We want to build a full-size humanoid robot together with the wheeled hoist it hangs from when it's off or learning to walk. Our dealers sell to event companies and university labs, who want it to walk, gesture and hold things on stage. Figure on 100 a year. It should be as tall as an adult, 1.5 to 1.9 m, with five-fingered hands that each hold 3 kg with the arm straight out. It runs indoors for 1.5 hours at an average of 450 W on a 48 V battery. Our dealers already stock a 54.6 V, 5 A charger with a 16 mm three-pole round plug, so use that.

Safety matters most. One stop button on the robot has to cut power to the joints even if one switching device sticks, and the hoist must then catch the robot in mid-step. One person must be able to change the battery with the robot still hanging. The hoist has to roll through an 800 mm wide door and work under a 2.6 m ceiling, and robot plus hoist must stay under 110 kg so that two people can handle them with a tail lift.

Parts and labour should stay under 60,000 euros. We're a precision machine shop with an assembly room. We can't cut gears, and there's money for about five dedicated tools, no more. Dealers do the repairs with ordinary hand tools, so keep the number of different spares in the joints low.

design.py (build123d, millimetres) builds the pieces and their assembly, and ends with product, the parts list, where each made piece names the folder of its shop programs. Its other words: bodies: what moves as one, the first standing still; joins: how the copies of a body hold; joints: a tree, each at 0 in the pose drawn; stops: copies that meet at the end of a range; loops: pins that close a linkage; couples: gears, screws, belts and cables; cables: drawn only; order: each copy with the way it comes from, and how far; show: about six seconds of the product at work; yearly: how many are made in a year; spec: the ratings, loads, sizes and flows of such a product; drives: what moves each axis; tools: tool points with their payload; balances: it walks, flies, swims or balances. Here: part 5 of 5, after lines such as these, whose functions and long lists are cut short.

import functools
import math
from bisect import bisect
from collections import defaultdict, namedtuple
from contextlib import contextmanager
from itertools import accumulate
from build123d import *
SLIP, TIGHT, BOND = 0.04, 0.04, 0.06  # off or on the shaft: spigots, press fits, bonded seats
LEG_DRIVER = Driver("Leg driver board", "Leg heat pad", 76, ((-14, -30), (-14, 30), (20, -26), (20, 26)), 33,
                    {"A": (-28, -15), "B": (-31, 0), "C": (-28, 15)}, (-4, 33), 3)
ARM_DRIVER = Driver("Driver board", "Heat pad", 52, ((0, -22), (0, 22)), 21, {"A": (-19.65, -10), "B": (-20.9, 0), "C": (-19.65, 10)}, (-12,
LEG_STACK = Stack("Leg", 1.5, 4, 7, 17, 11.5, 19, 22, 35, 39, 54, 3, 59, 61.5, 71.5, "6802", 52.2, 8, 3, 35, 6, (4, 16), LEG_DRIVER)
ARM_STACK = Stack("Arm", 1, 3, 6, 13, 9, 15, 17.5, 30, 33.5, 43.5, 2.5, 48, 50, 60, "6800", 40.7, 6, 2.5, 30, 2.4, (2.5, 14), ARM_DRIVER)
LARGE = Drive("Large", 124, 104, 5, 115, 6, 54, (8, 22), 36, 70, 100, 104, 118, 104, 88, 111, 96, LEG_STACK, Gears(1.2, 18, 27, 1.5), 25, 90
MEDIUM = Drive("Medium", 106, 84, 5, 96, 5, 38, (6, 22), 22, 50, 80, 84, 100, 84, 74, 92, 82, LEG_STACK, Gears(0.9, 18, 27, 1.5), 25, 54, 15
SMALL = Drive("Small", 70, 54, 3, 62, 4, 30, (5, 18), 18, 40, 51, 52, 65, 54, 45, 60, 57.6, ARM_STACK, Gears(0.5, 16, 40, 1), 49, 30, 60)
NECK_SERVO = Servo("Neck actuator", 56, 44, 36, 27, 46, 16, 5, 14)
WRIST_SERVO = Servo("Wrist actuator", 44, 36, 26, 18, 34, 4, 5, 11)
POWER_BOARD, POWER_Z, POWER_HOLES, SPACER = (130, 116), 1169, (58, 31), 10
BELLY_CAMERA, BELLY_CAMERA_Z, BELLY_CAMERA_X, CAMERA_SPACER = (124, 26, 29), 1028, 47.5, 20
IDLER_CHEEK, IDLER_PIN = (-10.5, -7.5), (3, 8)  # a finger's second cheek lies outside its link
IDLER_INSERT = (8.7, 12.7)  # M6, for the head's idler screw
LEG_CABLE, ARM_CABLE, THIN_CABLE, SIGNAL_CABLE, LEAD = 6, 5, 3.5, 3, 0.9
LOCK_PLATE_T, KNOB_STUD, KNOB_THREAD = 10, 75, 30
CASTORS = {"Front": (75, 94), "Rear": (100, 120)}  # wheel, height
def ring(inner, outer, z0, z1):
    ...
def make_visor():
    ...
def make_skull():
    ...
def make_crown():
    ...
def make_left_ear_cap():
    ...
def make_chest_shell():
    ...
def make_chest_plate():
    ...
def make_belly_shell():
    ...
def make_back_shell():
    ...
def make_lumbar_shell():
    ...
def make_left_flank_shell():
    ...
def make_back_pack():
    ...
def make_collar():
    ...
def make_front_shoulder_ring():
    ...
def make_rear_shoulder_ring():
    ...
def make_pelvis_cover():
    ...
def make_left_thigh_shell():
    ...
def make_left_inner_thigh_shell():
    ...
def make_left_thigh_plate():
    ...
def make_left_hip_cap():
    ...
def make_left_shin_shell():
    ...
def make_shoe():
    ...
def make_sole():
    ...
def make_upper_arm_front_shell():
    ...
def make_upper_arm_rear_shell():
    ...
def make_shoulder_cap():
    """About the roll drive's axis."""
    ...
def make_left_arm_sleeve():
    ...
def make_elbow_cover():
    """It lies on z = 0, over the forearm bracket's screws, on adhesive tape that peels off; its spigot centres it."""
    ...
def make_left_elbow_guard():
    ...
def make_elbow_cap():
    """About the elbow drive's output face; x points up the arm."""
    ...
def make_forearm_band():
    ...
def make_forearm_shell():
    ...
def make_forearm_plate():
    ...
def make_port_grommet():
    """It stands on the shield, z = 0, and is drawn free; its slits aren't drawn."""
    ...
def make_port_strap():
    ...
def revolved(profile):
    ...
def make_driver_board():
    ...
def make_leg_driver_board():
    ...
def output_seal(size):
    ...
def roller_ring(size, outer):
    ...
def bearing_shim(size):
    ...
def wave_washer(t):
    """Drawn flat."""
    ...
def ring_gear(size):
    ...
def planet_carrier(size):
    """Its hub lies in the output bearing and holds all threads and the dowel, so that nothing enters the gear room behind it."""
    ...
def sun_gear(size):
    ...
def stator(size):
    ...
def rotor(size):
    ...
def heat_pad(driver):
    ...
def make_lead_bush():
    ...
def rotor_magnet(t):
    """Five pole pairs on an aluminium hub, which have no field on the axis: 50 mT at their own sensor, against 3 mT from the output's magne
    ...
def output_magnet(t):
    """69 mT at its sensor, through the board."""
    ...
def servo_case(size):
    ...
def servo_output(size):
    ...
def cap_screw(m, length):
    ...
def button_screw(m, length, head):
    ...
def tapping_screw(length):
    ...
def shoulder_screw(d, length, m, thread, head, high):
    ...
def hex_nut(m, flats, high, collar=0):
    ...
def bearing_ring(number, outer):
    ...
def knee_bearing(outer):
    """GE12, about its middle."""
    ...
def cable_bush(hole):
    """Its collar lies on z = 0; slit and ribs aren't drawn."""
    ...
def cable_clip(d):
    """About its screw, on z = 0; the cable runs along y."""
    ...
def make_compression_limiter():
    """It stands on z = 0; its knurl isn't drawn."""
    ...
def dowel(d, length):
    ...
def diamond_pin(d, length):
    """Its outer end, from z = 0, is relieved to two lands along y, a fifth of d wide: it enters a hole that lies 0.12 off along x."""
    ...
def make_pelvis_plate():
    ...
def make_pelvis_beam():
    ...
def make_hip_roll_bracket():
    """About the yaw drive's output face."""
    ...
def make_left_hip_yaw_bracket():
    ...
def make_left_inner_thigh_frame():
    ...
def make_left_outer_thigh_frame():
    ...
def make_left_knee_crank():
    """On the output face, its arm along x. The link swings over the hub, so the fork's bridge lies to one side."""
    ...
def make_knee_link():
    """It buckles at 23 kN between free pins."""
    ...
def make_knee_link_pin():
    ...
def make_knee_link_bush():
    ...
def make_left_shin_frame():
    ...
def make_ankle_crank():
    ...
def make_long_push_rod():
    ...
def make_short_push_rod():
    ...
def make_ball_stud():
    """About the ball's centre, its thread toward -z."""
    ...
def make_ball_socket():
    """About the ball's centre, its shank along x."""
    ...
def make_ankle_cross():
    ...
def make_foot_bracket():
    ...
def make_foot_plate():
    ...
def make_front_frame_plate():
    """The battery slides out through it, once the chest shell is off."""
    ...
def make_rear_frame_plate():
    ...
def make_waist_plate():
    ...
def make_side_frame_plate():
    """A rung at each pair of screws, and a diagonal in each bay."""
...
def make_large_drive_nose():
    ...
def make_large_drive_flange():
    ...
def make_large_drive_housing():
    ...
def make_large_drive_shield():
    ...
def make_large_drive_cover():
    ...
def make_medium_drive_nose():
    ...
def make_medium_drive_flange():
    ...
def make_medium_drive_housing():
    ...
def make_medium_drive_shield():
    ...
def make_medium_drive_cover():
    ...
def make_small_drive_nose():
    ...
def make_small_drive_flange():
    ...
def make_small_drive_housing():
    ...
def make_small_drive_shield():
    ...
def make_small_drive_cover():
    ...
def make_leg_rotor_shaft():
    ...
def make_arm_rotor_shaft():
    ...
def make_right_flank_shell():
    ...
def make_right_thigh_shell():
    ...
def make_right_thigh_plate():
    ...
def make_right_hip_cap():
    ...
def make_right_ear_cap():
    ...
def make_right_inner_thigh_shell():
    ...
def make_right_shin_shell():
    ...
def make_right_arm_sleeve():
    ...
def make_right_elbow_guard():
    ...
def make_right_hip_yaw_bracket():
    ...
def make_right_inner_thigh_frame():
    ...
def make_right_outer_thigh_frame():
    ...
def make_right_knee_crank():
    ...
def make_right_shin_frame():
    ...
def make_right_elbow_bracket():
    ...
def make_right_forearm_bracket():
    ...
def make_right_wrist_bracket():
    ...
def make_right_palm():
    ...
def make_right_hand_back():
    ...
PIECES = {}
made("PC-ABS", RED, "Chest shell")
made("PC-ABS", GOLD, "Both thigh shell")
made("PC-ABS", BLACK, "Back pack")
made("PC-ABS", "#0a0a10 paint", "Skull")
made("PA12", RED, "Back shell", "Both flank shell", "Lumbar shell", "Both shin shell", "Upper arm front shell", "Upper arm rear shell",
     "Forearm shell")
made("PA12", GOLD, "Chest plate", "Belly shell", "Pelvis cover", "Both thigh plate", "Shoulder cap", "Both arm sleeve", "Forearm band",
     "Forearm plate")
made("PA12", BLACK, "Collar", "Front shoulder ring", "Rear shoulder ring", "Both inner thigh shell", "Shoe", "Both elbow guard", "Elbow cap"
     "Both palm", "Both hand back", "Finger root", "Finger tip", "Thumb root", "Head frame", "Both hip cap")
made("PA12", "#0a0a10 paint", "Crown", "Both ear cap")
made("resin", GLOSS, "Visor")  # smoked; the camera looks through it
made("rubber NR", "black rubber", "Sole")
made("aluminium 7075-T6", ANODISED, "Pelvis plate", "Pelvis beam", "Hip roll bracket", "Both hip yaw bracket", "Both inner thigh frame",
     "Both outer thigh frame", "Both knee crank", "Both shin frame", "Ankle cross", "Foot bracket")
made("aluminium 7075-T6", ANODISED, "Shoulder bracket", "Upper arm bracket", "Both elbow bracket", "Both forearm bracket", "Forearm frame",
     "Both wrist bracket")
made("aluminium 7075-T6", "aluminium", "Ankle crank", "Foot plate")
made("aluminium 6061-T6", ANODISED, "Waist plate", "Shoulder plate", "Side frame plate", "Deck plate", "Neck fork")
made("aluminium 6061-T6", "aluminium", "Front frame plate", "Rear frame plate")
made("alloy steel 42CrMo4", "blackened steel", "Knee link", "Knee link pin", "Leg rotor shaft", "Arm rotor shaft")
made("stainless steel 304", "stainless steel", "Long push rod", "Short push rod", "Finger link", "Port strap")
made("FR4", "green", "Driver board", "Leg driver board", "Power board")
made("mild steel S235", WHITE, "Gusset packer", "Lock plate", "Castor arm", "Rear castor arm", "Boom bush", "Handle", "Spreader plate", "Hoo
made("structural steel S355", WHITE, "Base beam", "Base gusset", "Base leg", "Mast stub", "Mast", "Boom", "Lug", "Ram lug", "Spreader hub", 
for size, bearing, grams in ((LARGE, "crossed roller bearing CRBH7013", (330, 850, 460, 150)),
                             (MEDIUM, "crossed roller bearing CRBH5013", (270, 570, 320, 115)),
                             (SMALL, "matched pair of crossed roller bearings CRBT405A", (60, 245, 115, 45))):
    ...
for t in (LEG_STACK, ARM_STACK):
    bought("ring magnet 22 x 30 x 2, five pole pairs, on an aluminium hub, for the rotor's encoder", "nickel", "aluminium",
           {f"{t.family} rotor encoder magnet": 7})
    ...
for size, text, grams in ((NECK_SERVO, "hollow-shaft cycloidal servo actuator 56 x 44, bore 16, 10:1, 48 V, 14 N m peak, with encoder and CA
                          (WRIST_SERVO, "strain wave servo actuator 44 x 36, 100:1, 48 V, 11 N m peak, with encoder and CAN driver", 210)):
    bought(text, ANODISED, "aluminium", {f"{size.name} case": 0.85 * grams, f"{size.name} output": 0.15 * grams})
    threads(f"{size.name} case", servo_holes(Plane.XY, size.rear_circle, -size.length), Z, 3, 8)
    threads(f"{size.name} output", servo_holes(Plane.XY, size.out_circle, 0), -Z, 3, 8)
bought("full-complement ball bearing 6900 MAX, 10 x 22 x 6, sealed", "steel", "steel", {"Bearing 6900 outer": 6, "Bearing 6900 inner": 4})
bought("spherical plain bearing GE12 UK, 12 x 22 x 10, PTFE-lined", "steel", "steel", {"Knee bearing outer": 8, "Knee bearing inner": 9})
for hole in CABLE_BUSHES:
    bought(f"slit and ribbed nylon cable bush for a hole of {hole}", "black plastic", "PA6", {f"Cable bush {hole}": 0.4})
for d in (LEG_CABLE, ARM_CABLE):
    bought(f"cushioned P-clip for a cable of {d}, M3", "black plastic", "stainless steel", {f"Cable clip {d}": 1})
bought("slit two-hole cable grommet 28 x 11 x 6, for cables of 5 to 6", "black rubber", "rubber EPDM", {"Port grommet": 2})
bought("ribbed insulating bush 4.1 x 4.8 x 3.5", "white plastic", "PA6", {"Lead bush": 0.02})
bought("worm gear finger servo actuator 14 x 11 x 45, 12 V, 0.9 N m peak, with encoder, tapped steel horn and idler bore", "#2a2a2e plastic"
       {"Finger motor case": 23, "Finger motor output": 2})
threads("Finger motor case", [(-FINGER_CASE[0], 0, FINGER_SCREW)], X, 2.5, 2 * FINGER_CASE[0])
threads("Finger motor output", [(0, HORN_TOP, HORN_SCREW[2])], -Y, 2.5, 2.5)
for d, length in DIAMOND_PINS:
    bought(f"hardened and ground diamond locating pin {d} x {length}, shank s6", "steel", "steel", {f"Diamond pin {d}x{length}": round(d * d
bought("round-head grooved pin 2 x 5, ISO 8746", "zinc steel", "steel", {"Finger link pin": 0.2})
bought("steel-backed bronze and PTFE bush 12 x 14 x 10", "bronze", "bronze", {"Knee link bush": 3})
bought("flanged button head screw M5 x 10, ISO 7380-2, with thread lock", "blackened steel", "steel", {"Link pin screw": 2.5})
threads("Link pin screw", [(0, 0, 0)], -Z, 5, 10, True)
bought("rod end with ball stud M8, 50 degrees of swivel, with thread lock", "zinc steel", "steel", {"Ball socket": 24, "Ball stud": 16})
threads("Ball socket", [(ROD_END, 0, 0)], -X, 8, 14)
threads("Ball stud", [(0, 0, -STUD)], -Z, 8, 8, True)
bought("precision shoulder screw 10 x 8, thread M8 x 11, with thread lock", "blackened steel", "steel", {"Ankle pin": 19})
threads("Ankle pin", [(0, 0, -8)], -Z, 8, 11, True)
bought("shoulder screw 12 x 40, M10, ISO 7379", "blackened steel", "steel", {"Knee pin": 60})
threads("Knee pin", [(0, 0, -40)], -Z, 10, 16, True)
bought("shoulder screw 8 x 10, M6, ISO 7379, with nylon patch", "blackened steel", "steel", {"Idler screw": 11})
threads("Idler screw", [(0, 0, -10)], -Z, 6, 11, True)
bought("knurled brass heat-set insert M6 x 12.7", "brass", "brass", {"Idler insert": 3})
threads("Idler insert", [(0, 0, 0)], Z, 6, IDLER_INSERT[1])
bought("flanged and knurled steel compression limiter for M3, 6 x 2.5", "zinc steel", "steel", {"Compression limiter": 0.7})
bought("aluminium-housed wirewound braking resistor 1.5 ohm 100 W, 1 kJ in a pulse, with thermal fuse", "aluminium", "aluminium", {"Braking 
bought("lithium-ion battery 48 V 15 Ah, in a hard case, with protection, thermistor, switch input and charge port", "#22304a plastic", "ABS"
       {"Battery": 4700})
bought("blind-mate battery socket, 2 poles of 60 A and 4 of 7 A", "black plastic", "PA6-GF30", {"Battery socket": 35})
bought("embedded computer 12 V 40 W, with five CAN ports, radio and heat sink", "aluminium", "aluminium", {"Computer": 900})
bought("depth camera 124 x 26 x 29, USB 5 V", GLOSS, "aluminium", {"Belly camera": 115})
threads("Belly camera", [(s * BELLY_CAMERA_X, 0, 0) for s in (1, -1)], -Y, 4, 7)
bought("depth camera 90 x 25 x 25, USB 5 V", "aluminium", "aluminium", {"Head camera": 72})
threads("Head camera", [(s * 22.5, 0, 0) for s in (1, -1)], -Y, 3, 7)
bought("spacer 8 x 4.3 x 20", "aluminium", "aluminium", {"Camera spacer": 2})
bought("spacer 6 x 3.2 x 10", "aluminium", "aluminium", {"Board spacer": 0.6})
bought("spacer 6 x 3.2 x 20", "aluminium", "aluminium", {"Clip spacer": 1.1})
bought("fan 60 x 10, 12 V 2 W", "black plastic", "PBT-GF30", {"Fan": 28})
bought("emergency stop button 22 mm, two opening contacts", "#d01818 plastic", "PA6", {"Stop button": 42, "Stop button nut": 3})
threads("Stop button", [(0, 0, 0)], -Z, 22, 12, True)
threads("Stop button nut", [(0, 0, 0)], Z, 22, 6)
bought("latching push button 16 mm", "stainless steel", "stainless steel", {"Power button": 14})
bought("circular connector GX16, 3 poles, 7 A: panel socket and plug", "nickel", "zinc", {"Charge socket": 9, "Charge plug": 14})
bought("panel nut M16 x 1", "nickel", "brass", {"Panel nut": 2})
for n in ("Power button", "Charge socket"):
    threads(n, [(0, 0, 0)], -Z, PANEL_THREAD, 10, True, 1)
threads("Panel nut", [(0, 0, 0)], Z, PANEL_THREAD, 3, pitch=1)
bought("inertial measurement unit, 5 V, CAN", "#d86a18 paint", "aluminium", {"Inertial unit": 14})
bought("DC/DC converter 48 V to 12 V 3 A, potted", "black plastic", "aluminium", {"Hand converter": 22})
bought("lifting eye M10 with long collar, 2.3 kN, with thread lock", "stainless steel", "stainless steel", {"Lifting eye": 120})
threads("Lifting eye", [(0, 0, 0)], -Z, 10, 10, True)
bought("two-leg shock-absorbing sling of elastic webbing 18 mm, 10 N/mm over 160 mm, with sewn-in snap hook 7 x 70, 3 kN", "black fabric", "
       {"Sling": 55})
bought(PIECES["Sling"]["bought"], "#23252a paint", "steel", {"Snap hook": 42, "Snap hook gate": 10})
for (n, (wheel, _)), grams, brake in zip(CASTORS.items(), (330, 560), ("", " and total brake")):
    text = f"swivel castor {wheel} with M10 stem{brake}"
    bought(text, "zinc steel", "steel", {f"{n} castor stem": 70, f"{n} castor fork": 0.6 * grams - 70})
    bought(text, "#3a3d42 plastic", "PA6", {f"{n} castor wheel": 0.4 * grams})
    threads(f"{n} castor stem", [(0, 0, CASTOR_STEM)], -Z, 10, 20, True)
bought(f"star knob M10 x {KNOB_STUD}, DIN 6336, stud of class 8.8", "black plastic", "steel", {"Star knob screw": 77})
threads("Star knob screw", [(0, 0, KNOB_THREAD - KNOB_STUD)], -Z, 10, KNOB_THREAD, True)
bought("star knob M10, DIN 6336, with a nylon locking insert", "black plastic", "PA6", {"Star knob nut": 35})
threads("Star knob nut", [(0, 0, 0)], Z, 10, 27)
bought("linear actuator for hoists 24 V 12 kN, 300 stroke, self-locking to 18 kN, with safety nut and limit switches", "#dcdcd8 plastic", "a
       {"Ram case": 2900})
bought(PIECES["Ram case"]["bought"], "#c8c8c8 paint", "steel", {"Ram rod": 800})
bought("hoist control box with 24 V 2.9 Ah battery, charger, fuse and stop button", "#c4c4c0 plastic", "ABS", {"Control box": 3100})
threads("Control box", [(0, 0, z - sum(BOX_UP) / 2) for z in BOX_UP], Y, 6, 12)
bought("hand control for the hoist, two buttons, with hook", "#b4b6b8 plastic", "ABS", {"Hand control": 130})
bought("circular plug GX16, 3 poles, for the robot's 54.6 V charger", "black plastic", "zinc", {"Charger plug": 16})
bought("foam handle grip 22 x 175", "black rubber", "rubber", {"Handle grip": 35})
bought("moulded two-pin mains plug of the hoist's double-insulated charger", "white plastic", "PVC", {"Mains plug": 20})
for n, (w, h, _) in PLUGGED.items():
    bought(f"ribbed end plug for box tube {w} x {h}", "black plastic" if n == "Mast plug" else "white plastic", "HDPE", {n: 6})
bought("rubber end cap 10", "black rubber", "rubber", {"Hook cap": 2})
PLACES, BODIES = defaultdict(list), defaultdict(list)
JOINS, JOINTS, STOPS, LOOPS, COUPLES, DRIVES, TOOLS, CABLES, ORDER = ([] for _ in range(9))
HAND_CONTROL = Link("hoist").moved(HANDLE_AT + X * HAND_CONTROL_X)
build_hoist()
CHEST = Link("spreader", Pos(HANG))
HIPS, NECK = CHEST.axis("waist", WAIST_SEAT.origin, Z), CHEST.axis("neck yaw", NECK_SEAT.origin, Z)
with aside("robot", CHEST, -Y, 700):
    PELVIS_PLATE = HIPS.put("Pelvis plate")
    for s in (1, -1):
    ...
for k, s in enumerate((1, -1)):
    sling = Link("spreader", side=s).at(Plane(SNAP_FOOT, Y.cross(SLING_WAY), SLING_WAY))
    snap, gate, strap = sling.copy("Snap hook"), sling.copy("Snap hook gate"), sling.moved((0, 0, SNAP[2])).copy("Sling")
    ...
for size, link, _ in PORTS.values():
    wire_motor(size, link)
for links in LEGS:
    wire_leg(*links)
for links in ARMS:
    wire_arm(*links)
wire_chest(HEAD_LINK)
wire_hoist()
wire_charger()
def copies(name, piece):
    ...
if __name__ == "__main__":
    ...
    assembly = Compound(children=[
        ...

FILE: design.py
        *copies("Rear castor arm", make_rear_castor_arm()),  # Rear castor arm
        *copies("Rear castor fork", castor_fork(*CASTORS["Rear"], brake=True)),  # Rear castor fork
        *copies("Rear castor stem", make_castor_stem()),  # Rear castor stem
        *copies("Rear castor wheel", castor_wheel(CASTORS["Rear"][0])),  # Rear castor wheel
        *copies("Castor arm plug", tube_plug(*PLUGGED["Castor arm plug"])),  # Castor arm plug
        *copies("Leg plug", tube_plug(*PLUGGED["Leg plug"])),  # Leg plug
        *copies("Cap screw M10x80", cap_screw(10, 80)),  # Cap screw M10x80
        *copies("Star knob screw", star_knob(KNOB_STUD)),  # Star knob screw
        *copies("Mast", make_mast()),  # Mast
        *copies("Lug", make_lug()),  # Lug
        *copies("Ram lug", make_ram_lug()),  # Ram lug
        *copies("Handle", make_handle()),  # Handle
        *copies("Handle grip", make_handle_grip()),  # Handle grip
        *copies("Mast plug", tube_plug(*PLUGGED["Mast plug"])),  # Mast plug
        *copies("Hub plug", tube_plug(*PLUGGED["Hub plug"])),  # Hub plug
        *copies("Control box", make_control_box()),  # Control box
        *copies("Cap screw M6x12, nylon patch", cap_screw(6, 12)),  # Cap screw M6x12, nylon patch
        *copies("Star knob nut", star_knob()),  # Star knob nut
        *copies("Hand control", make_hand_control()),  # Hand control
        *copies("Boom", make_boom()),  # Boom
        *copies("Boom bush", make_boom_bush()),  # Boom bush
        *copies("Ram case", make_ram_case()),  # Ram case
        *copies("Ram rod", make_ram_rod()),  # Ram rod
        *copies("Spreader hub", make_spreader_hub()),  # Spreader hub
        *copies("Spreader arm", make_spreader_arm()),  # Spreader arm
        *copies("Spreader plate", make_spreader_plate()),  # Spreader plate
        *copies("Hook", make_hook()),  # Hook
        *copies("Hook cap", make_hook_cap()),  # Hook cap
        *copies("Pelvis plate", make_pelvis_plate()),  # Pelvis plate
        *copies("Cable bush 16", cable_bush(16)),  # Cable bush 16
        *copies("Inertial unit", flanged_module(22)),  # Inertial unit
        *copies("Cap screw M3x10, thread lock", cap_screw(3, 10)),  # Cap screw M3x10, thread lock
        *copies("Cap screw M3x30, thread lock", cap_screw(3, 30)),  # Cap screw M3x30, thread lock
        *copies("Cap screw M3x6, thread lock", cap_screw(3, 6)),  # Cap screw M3x6, thread lock
        *copies("Dowel 6x20", dowel(6, 20)),  # Dowel 6x20
        *copies("Diamond pin 6x20", diamond_pin(6, 20)),  # Diamond pin 6x20
        *copies("Pelvis beam", make_pelvis_beam()),  # Pelvis beam
        *copies("Cap screw M6x20, thread lock", cap_screw(6, 20)),  # Cap screw M6x20, thread lock
        *copies("Medium drive nose", make_medium_drive_nose()),  # Medium drive nose
        *copies("Medium output bearing outer", roller_ring(MEDIUM, True)),  # Medium output bearing outer
        *copies("Medium output bearing inner", roller_ring(MEDIUM, False)),  # Medium output bearing inner
        *copies("Medium bearing shim", bearing_shim(MEDIUM)),  # Medium bearing shim
        *copies("Medium output seal", output_seal(MEDIUM)),  # Medium output seal
        *copies("Medium drive flange", make_medium_drive_flange()),  # Medium drive flange
        *copies("Medium ring gear", ring_gear(MEDIUM)),  # Medium ring gear
        *copies("Medium planet carrier", planet_carrier(MEDIUM)),  # Medium planet carrier
        *copies("Medium sun gear", sun_gear(MEDIUM)),  # Medium sun gear
        *copies("Dowel 6x22", dowel(6, 22)),  # Dowel 6x22
        *copies("Cap screw M3x20, thread lock", cap_screw(3, 20)),  # Cap screw M3x20, thread lock
        *copies("Dowel 4x16", dowel(4, 16)),  # Dowel 4x16
        *copies("Medium drive housing", make_medium_drive_housing()),  # Medium drive housing
        *copies("Cap screw M3x12, thread lock", cap_screw(3, 12)),  # Cap screw M3x12, thread lock
        *copies("Medium stator", stator(MEDIUM)),  # Medium stator
        *copies("Bearing 6802 outer", bearing_ring("6802", True)),  # Bearing 6802 outer
        *copies("Bearing 6802 inner", bearing_ring("6802", False)),  # Bearing 6802 inner
        *copies("Leg rotor shaft", make_leg_rotor_shaft()),  # Leg rotor shaft
        *copies("Medium rotor", rotor(MEDIUM)),  # Medium rotor
        *copies("Leg wave washer", wave_washer(LEG_STACK)),  # Leg wave washer
        *copies("Medium drive shield", make_medium_drive_shield()),  # Medium drive shield
        *copies("Lead bush", make_lead_bush()),  # Lead bush
        *copies("Leg rotor encoder magnet", rotor_magnet(LEG_STACK)),  # Leg rotor encoder magnet
        *copies("Leg output encoder magnet", output_magnet(LEG_STACK)),  # Leg output encoder magnet
        *copies("Leg heat pad", heat_pad(LEG_DRIVER)),  # Leg heat pad
        *copies("Leg driver board", make_leg_driver_board()),  # Leg driver board
        *copies("Cap screw M2.5x5, thread lock", cap_screw(2.5, 5)),  # Cap screw M2.5x5, thread lock
        *copies("Medium drive cover", make_medium_drive_cover()),  # Medium drive cover

        *copies("Port grommet", make_port_grommet()),  # Port grommet
        *copies("Port strap", make_port_strap()),  # Port strap
        *copies("Cap screw M3x35, thread lock", cap_screw(3, 35)),  # Cap screw M3x35, thread lock
        *copies("Cap screw M5x25, thread lock", cap_screw(5, 25)),  # Cap screw M5x25, thread lock
        *copies("Cap screw M5x30, thread lock", cap_screw(5, 30)),  # Cap screw M5x30, thread lock
        *copies("Cap screw M5x22, thread lock", cap_screw(5, 22)),  # Cap screw M5x22, thread lock
        *copies("Hip roll bracket", make_hip_roll_bracket()),  # Hip roll bracket
        *copies("Left hip yaw bracket", make_left_hip_yaw_bracket()),  # Left hip yaw bracket
        *copies("Large drive nose", make_large_drive_nose()),  # Large drive nose
        *copies("Large output bearing outer", roller_ring(LARGE, True)),  # Large output bearing outer
        *copies("Large output bearing inner", roller_ring(LARGE, False)),  # Large output bearing inner
        *copies("Large bearing shim", bearing_shim(LARGE)),  # Large bearing shim
        *copies("Large output seal", output_seal(LARGE)),  # Large output seal
        *copies("Large drive flange", make_large_drive_flange()),  # Large drive flange
        *copies("Large ring gear", ring_gear(LARGE)),  # Large ring gear
        *copies("Large planet carrier", planet_carrier(LARGE)),  # Large planet carrier
        *copies("Large sun gear", sun_gear(LARGE)),  # Large sun gear
        *copies("Dowel 8x22", dowel(8, 22)),  # Dowel 8x22
        *copies("Large drive housing", make_large_drive_housing()),  # Large drive housing
        *copies("Large stator", stator(LARGE)),  # Large stator
        *copies("Large rotor", rotor(LARGE)),  # Large rotor
        *copies("Large drive shield", make_large_drive_shield()),  # Large drive shield
        *copies("Large drive cover", make_large_drive_cover()),  # Large drive cover
        *copies("Left inner thigh frame", make_left_inner_thigh_frame()),  # Left inner thigh frame
        *copies("Dowel 5x24", dowel(5, 24)),  # Dowel 5x24
        *copies("Diamond pin 5x24", diamond_pin(5, 24)),  # Diamond pin 5x24
        *copies("Knee bearing outer", knee_bearing(True)),  # Knee bearing outer
        *copies("Knee bearing inner", knee_bearing(False)),  # Knee bearing inner
        *copies("Left outer thigh frame", make_left_outer_thigh_frame()),  # Left outer thigh frame
        *copies("Knee link", make_knee_link()),  # Knee link
        *copies("Knee link bush", make_knee_link_bush()),  # Knee link bush
        *copies("Left knee crank", make_left_knee_crank()),  # Left knee crank
        *copies("Knee link pin", make_knee_link_pin()),  # Knee link pin
        *copies("Link pin screw", button_screw(5, 10, 11.8)),  # Link pin screw
        *copies("Button screw M6x16, thread lock", button_screw(6, 16, 10.5)),  # Button screw M6x16, thread lock
        *copies("Left shin frame", make_left_shin_frame()),  # Left shin frame
        *copies("Small drive nose", make_small_drive_nose()),  # Small drive nose
        *copies("Small output bearing outer", roller_ring(SMALL, True)),  # Small output bearing outer
        *copies("Small output bearing inner", roller_ring(SMALL, False)),  # Small output bearing inner
        *copies("Small bearing shim", bearing_shim(SMALL)),  # Small bearing shim
        *copies("Small output seal", output_seal(SMALL)),  # Small output seal
        *copies("Small drive flange", make_small_drive_flange()),  # Small drive flange
        *copies("Small ring gear", ring_gear(SMALL)),  # Small ring gear
        *copies("Small planet carrier", planet_carrier(SMALL)),  # Small planet carrier
        *copies("Small sun gear", sun_gear(SMALL)),  # Small sun gear
        *copies("Dowel 5x18", dowel(5, 18)),  # Dowel 5x18
        *copies("Cap screw M3x16, thread lock", cap_screw(3, 16)),  # Cap screw M3x16, thread lock
        *copies("Dowel 2.5x14", dowel(2.5, 14)),  # Dowel 2.5x14
        *copies("Small drive housing", make_small_drive_housing()),  # Small drive housing
        *copies("Cap screw M2.5x10, thread lock", cap_screw(2.5, 10)),  # Cap screw M2.5x10, thread lock
        *copies("Small stator", stator(SMALL)),  # Small stator
        *copies("Bearing 6800 outer", bearing_ring("6800", True)),  # Bearing 6800 outer
        *copies("Bearing 6800 inner", bearing_ring("6800", False)),  # Bearing 6800 inner
        *copies("Arm rotor shaft", make_arm_rotor_shaft()),  # Arm rotor shaft
        *copies("Small rotor", rotor(SMALL)),  # Small rotor
        *copies("Arm wave washer", wave_washer(ARM_STACK)),  # Arm wave washer
        *copies("Small drive shield", make_small_drive_shield()),  # Small drive shield
        *copies("Arm rotor encoder magnet", rotor_magnet(ARM_STACK)),  # Arm rotor encoder magnet
        *copies("Arm output encoder magnet", output_magnet(ARM_STACK)),  # Arm output encoder magnet
        *copies("Heat pad", heat_pad(ARM_DRIVER)),  # Heat pad
        *copies("Driver board", make_driver_board()),  # Driver board
        *copies("Small drive cover", make_small_drive_cover()),  # Small drive cover
        *copies("Cap screw M2.5x30, thread lock", cap_screw(2.5, 30)),  # Cap screw M2.5x30, thread lock
        *copies("Ankle crank", make_ankle_crank()),  # Ankle crank
        *copies("Cap screw M4x14, thread lock", cap_screw(4, 14)),  # Cap screw M4x14, thread lock
        *copies("Cap screw M4x20, thread lock", cap_screw(4, 20)),  # Cap screw M4x20, thread lock
        *copies("Cap screw M4x22, thread lock", cap_screw(4, 22)),  # Cap screw M4x22, thread lock
        *copies("Cap screw M4x16, thread lock", cap_screw(4, 16)),  # Cap screw M4x16, thread lock
        *copies("Foot bracket", make_foot_bracket()),  # Foot bracket
        *copies("Foot plate", make_foot_plate()),  # Foot plate
        *copies("Cap screw M5x12, thread lock", cap_screw(5, 12)),  # Cap screw M5x12, thread lock
        *copies("Ankle cross", make_ankle_cross()),  # Ankle cross
        *copies("Bearing 6900 outer", bearing_ring("6900", True)),  # Bearing 6900 outer
        *copies("Bearing 6900 inner", bearing_ring("6900", False)),  # Bearing 6900 inner
        *copies("Ankle pin", shoulder_screw(10, 8, 8, 11, 16, 7)),  # Ankle pin
        *copies("Shoe", make_shoe()),  # Shoe
        *copies("Sole", make_sole()),  # Sole
        *copies("Long push rod", make_long_push_rod()),  # Long push rod
        *copies("Thin nut M8", hex_nut(8, 13, 4)),  # Thin nut M8
        *copies("Ball socket", make_ball_socket()),  # Ball socket
        *copies("Ball stud", make_ball_stud()),  # Ball stud
        *copies("Short push rod", make_short_push_rod()),  # Short push rod
        *copies("Knee pin", shoulder_screw(12, 40, 10, 16, 18, 9)),  # Knee pin
        *copies("Left shin shell", make_left_shin_shell()),  # Left shin shell
        *copies("Left inner thigh shell", make_left_inner_thigh_shell()),  # Left inner thigh shell
        *copies("Left thigh shell", make_left_thigh_shell()),  # Left thigh shell
        *copies("Left hip cap", make_left_hip_cap()),  # Left hip cap
        *copies("Tapping screw 2.9x13", tapping_screw(13)),  # Tapping screw 2.9x13
        *copies("Left thigh plate", make_left_thigh_plate()),  # Left thigh plate
        *copies("Right hip yaw bracket", make_right_hip_yaw_bracket()),  # Right hip yaw bracket
        *copies("Right inner thigh frame", make_right_inner_thigh_frame()),  # Right inner thigh frame
        *copies("Right outer thigh frame", make_right_outer_thigh_frame()),  # Right outer thigh frame
        *copies("Right knee crank", make_right_knee_crank()),  # Right knee crank
        *copies("Right shin frame", make_right_shin_frame()),  # Right shin frame
        *copies("Right shin shell", make_right_shin_shell()),  # Right shin shell
        *copies("Right inner thigh shell", make_right_inner_thigh_shell()),  # Right inner thigh shell
        *copies("Right thigh shell", make_right_thigh_shell()),  # Right thigh shell
        *copies("Right hip cap", make_right_hip_cap()),  # Right hip cap
        *copies("Right thigh plate", make_right_thigh_plate()),  # Right thigh plate
        *copies("Waist plate", make_waist_plate()),  # Waist plate
        *copies("Dowel 4x12", dowel(4, 12)),  # Dowel 4x12
        *copies("Diamond pin 4x12", diamond_pin(4, 12)),  # Diamond pin 4x12
        *copies("Front frame plate", make_front_frame_plate()),  # Front frame plate
        *copies("Camera spacer", revolved(ring(4.3, 8, 0, CAMERA_SPACER))),  # Camera spacer
        *copies("Belly camera", depth_camera(BELLY_CAMERA, BELLY_CAMERA_X, 4)),  # Belly camera
        *copies("Cap screw M4x30, thread lock", cap_screw(4, 30)),  # Cap screw M4x30, thread lock
        *copies("Shoulder plate", make_shoulder_plate()),  # Shoulder plate
        *copies("Side frame plate", make_side_frame_plate()),  # Side frame plate
        *copies("Braking resistor", make_braking_resistor()),  # Braking resistor
        *copies("Deck plate", make_deck_plate()),  # Deck plate
        *copies("Neck actuator case", servo_case(NECK_SERVO)),  # Neck actuator case
        *copies("Neck actuator output", servo_output(NECK_SERVO)),  # Neck actuator output
        *copies("Cap screw M4x12, thread lock", cap_screw(4, 12)),  # Cap screw M4x12, thread lock
        *copies("Cap screw M5x16, thread lock", cap_screw(5, 16)),  # Cap screw M5x16, thread lock
        *copies("Rear frame plate", make_rear_frame_plate()),  # Rear frame plate
        *copies("Cable bush 20", cable_bush(20)),  # Cable bush 20
        *copies("Battery socket", make_battery_socket()),  # Battery socket
        *copies("Computer", make_computer()),  # Computer
        *copies("Cap screw M3x8, thread lock", cap_screw(3, 8)),  # Cap screw M3x8, thread lock
        *copies("Board spacer", revolved(ring(3.2, 6, 0, SPACER))),  # Board spacer
        *copies("Clip spacer", revolved(ring(3.2, 6, 0, 2 * SPACER))),  # Clip spacer
        *copies("Cable clip 6", cable_clip(LEG_CABLE)),  # Cable clip 6
        *copies("Cable clip 5", cable_clip(ARM_CABLE)),  # Cable clip 5
        *copies("Power board", make_power_board()),  # Power board
        *copies("Belly shell", make_belly_shell()),  # Belly shell
        *copies("Tapping screw 2.9x16", tapping_screw(16)),  # Tapping screw 2.9x16
        *copies("Lumbar shell", make_lumbar_shell()),  # Lumbar shell
        *copies("Left flank shell", make_left_flank_shell()),  # Left flank shell
        *copies("Right flank shell", make_right_flank_shell()),  # Right flank shell
        *copies("Back shell", make_back_shell()),  # Back shell
        *copies("Back pack", make_back_pack()),  # Back pack
        *copies("Fan", make_fan()),  # Fan
        *copies("Stop button", make_stop_button()),  # Stop button
        *copies("Stop button nut", make_stop_button_nut()),  # Stop button nut
        *copies("Power button", make_power_button()),  # Power button
        *copies("Panel nut", make_panel_nut()),  # Panel nut
        *copies("Charge socket", make_charge_socket()),  # Charge socket
        *copies("Cap screw M3x8, nylon patch", cap_screw(3, 8)),  # Cap screw M3x8, nylon patch
        *copies("Charge plug", make_charge_plug()),  # Charge plug
        *copies("Collar", make_collar()),  # Collar
        *copies("Lifting eye", make_lifting_eye()),  # Lifting eye
        *copies("Battery", make_battery()),  # Battery
        *copies("Cap screw M5x10, nylon patch", cap_screw(5, 10)),  # Cap screw M5x10, nylon patch
        *copies("Chest shell", make_chest_shell()),  # Chest shell
        *copies("Chest plate", make_chest_plate()),  # Chest plate
        *copies("Front shoulder ring", make_front_shoulder_ring()),  # Front shoulder ring
        *copies("Rear shoulder ring", make_rear_shoulder_ring()),  # Rear shoulder ring
        *copies("Pelvis cover", make_pelvis_cover()),  # Pelvis cover
        *copies("Shoulder bracket", make_shoulder_bracket()),  # Shoulder bracket
        *copies("Shoulder cap", make_shoulder_cap()),  # Shoulder cap
        *copies("Upper arm bracket", make_upper_arm_bracket()),  # Upper arm bracket
        *copies("Left elbow bracket", make_left_elbow_bracket()),  # Left elbow bracket
        *copies("Left arm sleeve", make_left_arm_sleeve()),  # Left arm sleeve
        *copies("Left elbow guard", make_left_elbow_guard()),  # Left elbow guard
        *copies("Elbow cap", make_elbow_cap()),  # Elbow cap
        *copies("Elbow cover", make_elbow_cover()),  # Elbow cover
        *copies("Left forearm bracket", make_left_forearm_bracket()),  # Left forearm bracket
        *copies("Forearm band", make_forearm_band()),  # Forearm band
        *copies("Forearm frame", make_forearm_frame()),  # Forearm frame
        *copies("Hand converter", flanged_module(34)),  # Hand converter
        *copies("Wrist actuator case", servo_case(WRIST_SERVO)),  # Wrist actuator case
        *copies("Wrist actuator output", servo_output(WRIST_SERVO)),  # Wrist actuator output
        *copies("Forearm shell", make_forearm_shell()),  # Forearm shell
        *copies("Left wrist bracket", make_left_wrist_bracket()),  # Left wrist bracket
        *copies("Forearm plate", make_forearm_plate()),  # Forearm plate
        *copies("Left hand back", make_left_hand_back()),  # Left hand back
        *copies("Compression limiter", make_compression_limiter()),  # Compression limiter
        *copies("Button screw M3x10, thread lock", button_screw(3, 10, 5.7)),  # Button screw M3x10, thread lock
        *copies("Finger motor case", make_finger_motor_case()),  # Finger motor case
        *copies("Finger motor output", make_finger_motor_output()),  # Finger motor output
        *copies("Finger root", make_finger_root()),  # Finger root
        *copies("Finger tip", make_finger_tip()),  # Finger tip
        *copies("Dowel 3x14", dowel(3, 14)),  # Dowel 3x14
        *copies("Finger link", make_finger_link()),  # Finger link
        *copies("Finger link pin", make_finger_link_pin()),  # Finger link pin
        *copies("Thumb root", make_thumb_root()),  # Thumb root
        *copies("Dowel 3x8", dowel(*IDLER_PIN)),  # Dowel 3x8
        *copies("Left palm", make_left_palm()),  # Left palm
        *copies("Upper arm front shell", make_upper_arm_front_shell()),  # Upper arm front shell
        *copies("Upper arm rear shell", make_upper_arm_rear_shell()),  # Upper arm rear shell
        *copies("Tapping screw 2.9x19", tapping_screw(19)),  # Tapping screw 2.9x19
        *copies("Right elbow bracket", make_right_elbow_bracket()),  # Right elbow bracket
        *copies("Right arm sleeve", make_right_arm_sleeve()),  # Right arm sleeve
        *copies("Right elbow guard", make_right_elbow_guard()),  # Right elbow guard
        *copies("Right forearm bracket", make_right_forearm_bracket()),  # Right forearm bracket
        *copies("Right wrist bracket", make_right_wrist_bracket()),  # Right wrist bracket
        *copies("Right hand back", make_right_hand_back()),  # Right hand back
        *copies("Right palm", make_right_palm()),  # Right palm
        *copies("Neck fork", make_neck_fork()),  # Neck fork
        *copies("Head frame", make_head_frame()),  # Head frame
        *copies("Head camera", depth_camera((90, 25, 25), 22.5, 3)),  # Head camera
        *copies("Bearing 688 outer", bearing_ring("688", True)),  # Bearing 688 outer
        *copies("Bearing 688 inner", bearing_ring("688", False)),  # Bearing 688 inner
        *copies("Idler insert", revolved(ring(6, IDLER_INSERT[0] + TIGHT, 0, IDLER_INSERT[1]))),  # Idler insert
        *copies("Idler screw", shoulder_screw(8, 10, 6, 11, 13, 5.5)),  # Idler screw
        *copies("Visor", make_visor()),  # Visor
        *copies("Skull", make_skull()),  # Skull
        *copies("Crown", make_crown()),  # Crown
        *copies("Left ear cap", make_left_ear_cap()),  # Left ear cap
        *copies("Right ear cap", make_right_ear_cap()),  # Right ear cap
        *copies("Snap hook", make_snap_hook()),  # Snap hook
        *copies("Snap hook gate", make_snap_hook_gate()),  # Snap hook gate
        *copies("Sling", make_sling()),  # Sling
        *copies("Mains plug", make_mains_plug()),  # Mains plug
        *copies("Charger plug", make_charger_plug()),  # Charger plug
    ])


STANCE = dict.fromkeys(["spreader", *(drive["joint"] for drive in DRIVES)], 0)
LIMP = dict(STANCE)


def posture(seconds, both=(), **middle):
    """both: {axis: (left, right)}; the other words are the waist and the neck."""
    STANCE.update({f"{hand} {axis}": angle for axis, angles in dict(both).items() for hand, angle in zip(("left", "right"), angles)})
    STANCE.update({axis.replace("_", " "): angle for axis, angle in middle.items()})
    return {"move": dict(STANCE), "seconds": seconds}


GRIP = {f"{finger} finger": (35, 35) for finger in ("index", "middle", "ring", "little")} | {"thumb": (-10, -10), "thumb swing": (-15, -15)}
SHOW = [
    posture(1.1, {"shoulder pitch": (30, 45), "elbow": (55, 100), "forearm twist": (30, 30), "wrist roll": (-15, 15), "hip pitch": (50, 0),
                  "knee": (75, 0), "ankle pitch": (20, -10), **GRIP}, neck_pitch=15),
    posture(0.8, {"shoulder pitch": (45, 30), "elbow": (100, 55), "wrist pitch": (25, -25), "hip pitch": (0, 50), "knee": (0, 75),
                  "ankle pitch": (-10, 20)}, waist=15, neck_yaw=-20),
    posture(0.8, {"shoulder pitch": (30, 45), "elbow": (55, 100), "wrist pitch": (-25, 25), "hip pitch": (50, 0), "knee": (75, 0),
                  "ankle pitch": (20, -10)}, waist=-15, neck_yaw=20),
    posture(1.3, {"shoulder pitch": (20, 20), "shoulder roll": (70, 65), "arm twist": (50, 50), "elbow": (80, 80), "wrist pitch": (0, 0),
                  "hip pitch": (15, 15), "hip roll": (14, 14),
                  "hip yaw": (12, 18), "knee": (15, 15), "ankle pitch": (0, 0), "ankle roll": (12, 12),
                  **{axis: (-30, -30) for axis in GRIP if "finger" in axis}}, waist=0, neck_yaw=0, neck_pitch=-12),
    posture(0.8, {"shoulder pitch": (100, 20), "shoulder roll": (20, 40), "arm twist": (0, 0), "elbow": (40, 60), "hip roll": (0, 0),
                  "hip yaw": (0, 0), "ankle roll": (0, 0)}, neck_yaw=35),
    {"move": LIMP, "seconds": 1.2},
]

product = {
    "name": "Full-size humanoid robot on its hoist",
    "yearly": 100,
    "pieces": PIECES,
    "bodies": dict(BODIES),
    "joins": JOINS,
    "joints": JOINTS,
    "stops": STOPS,
    "loops": LOOPS,
    "couples": COUPLES,
    "drives": DRIVES,
    "tools": TOOLS,
    "balances": True,
    # Rails:   battery 48 V -> power board, 60 A fuse. The power button turns the battery's own protection switch on and off,
    #          and the charge socket goes to its charge port, 54.6 V, 5 A.
    #          48 V drives, 40 A and 80 A for a second: behind the power board's high-side switch (with precharge) and its contactor, in series. Each is
    #          held on by one of the stop button's two opening contacts, through a cable of four cores, and the computer reads the volts behind each.
    #          The drivers let go under 38 V and over 60 V; there are no brakes, so the slings catch the robot.
    #          What the battery doesn't take back, the board's chopper burns from 57.7 V on: 20 A fuse -> braking resistor, 2.2 kW and 1 kJ in a pulse.
    #          12 V, 5 A: power board's converter, ahead of both -> computer with its cameras (4 A), two fans and the contactor's coil (0.2 A each).
    #          5 V, 0.1 A: power board's regulator -> inertial unit; each camera takes 5 V, 0.7 A from the computer's USB.
    #          12 V, 3 A in each forearm: hand converter -> six finger motors.
    #          Hoist: mains lead -> charger and 24 V battery in the control box -> ram, 10 A; the hand control raises and lowers it.
    # Trunks:  each cable carries 48 V and one CAN pair, which the power board passes on to the computer; behind a hand converter, 12 V too.
    #          Each has a blade fuse of its own on the power board, and the terminator's jumper is closed in its last drive.
    #          Two for each leg, on one bus; each 15 A, and 30 A for a second, behind 25 A, in cores of 2.5 mm2: hip roll -> hip yaw -> hip pitch drive
    #          (16 A at its peak torque and half speed), and knee (21 A) -> upper ankle -> lower ankle drive.
    #          Arm, 8 A: shoulder pitch -> shoulder roll -> arm twist -> elbow -> forearm actuator -> converter -> both wrist actuators -> finger motors.
    #          Waist, 10 A: a cable of its own. Head, 3 A: neck yaw -> neck pitch actuator.
    # Inputs:  each drive's motor, thermistor and two encoder magnets belong to the driver board under its cover; bought actuators hold their own.
    #          Leg driver board: 19 A in a phase, 53 A peak (large and medium drives). Driver board: 5 A, 10 A peak (small drives).
    "cables": CABLES,
    "order": ORDER,
    "show": SHOW,
    # The mass is an estimate: 58 kg for the robot and 28 kg for the hoist
    "spec": {"grams": 86000, "size": [None, None, 2170], "volts": 48, "watts": 450, "run_hours": 1.5},
}
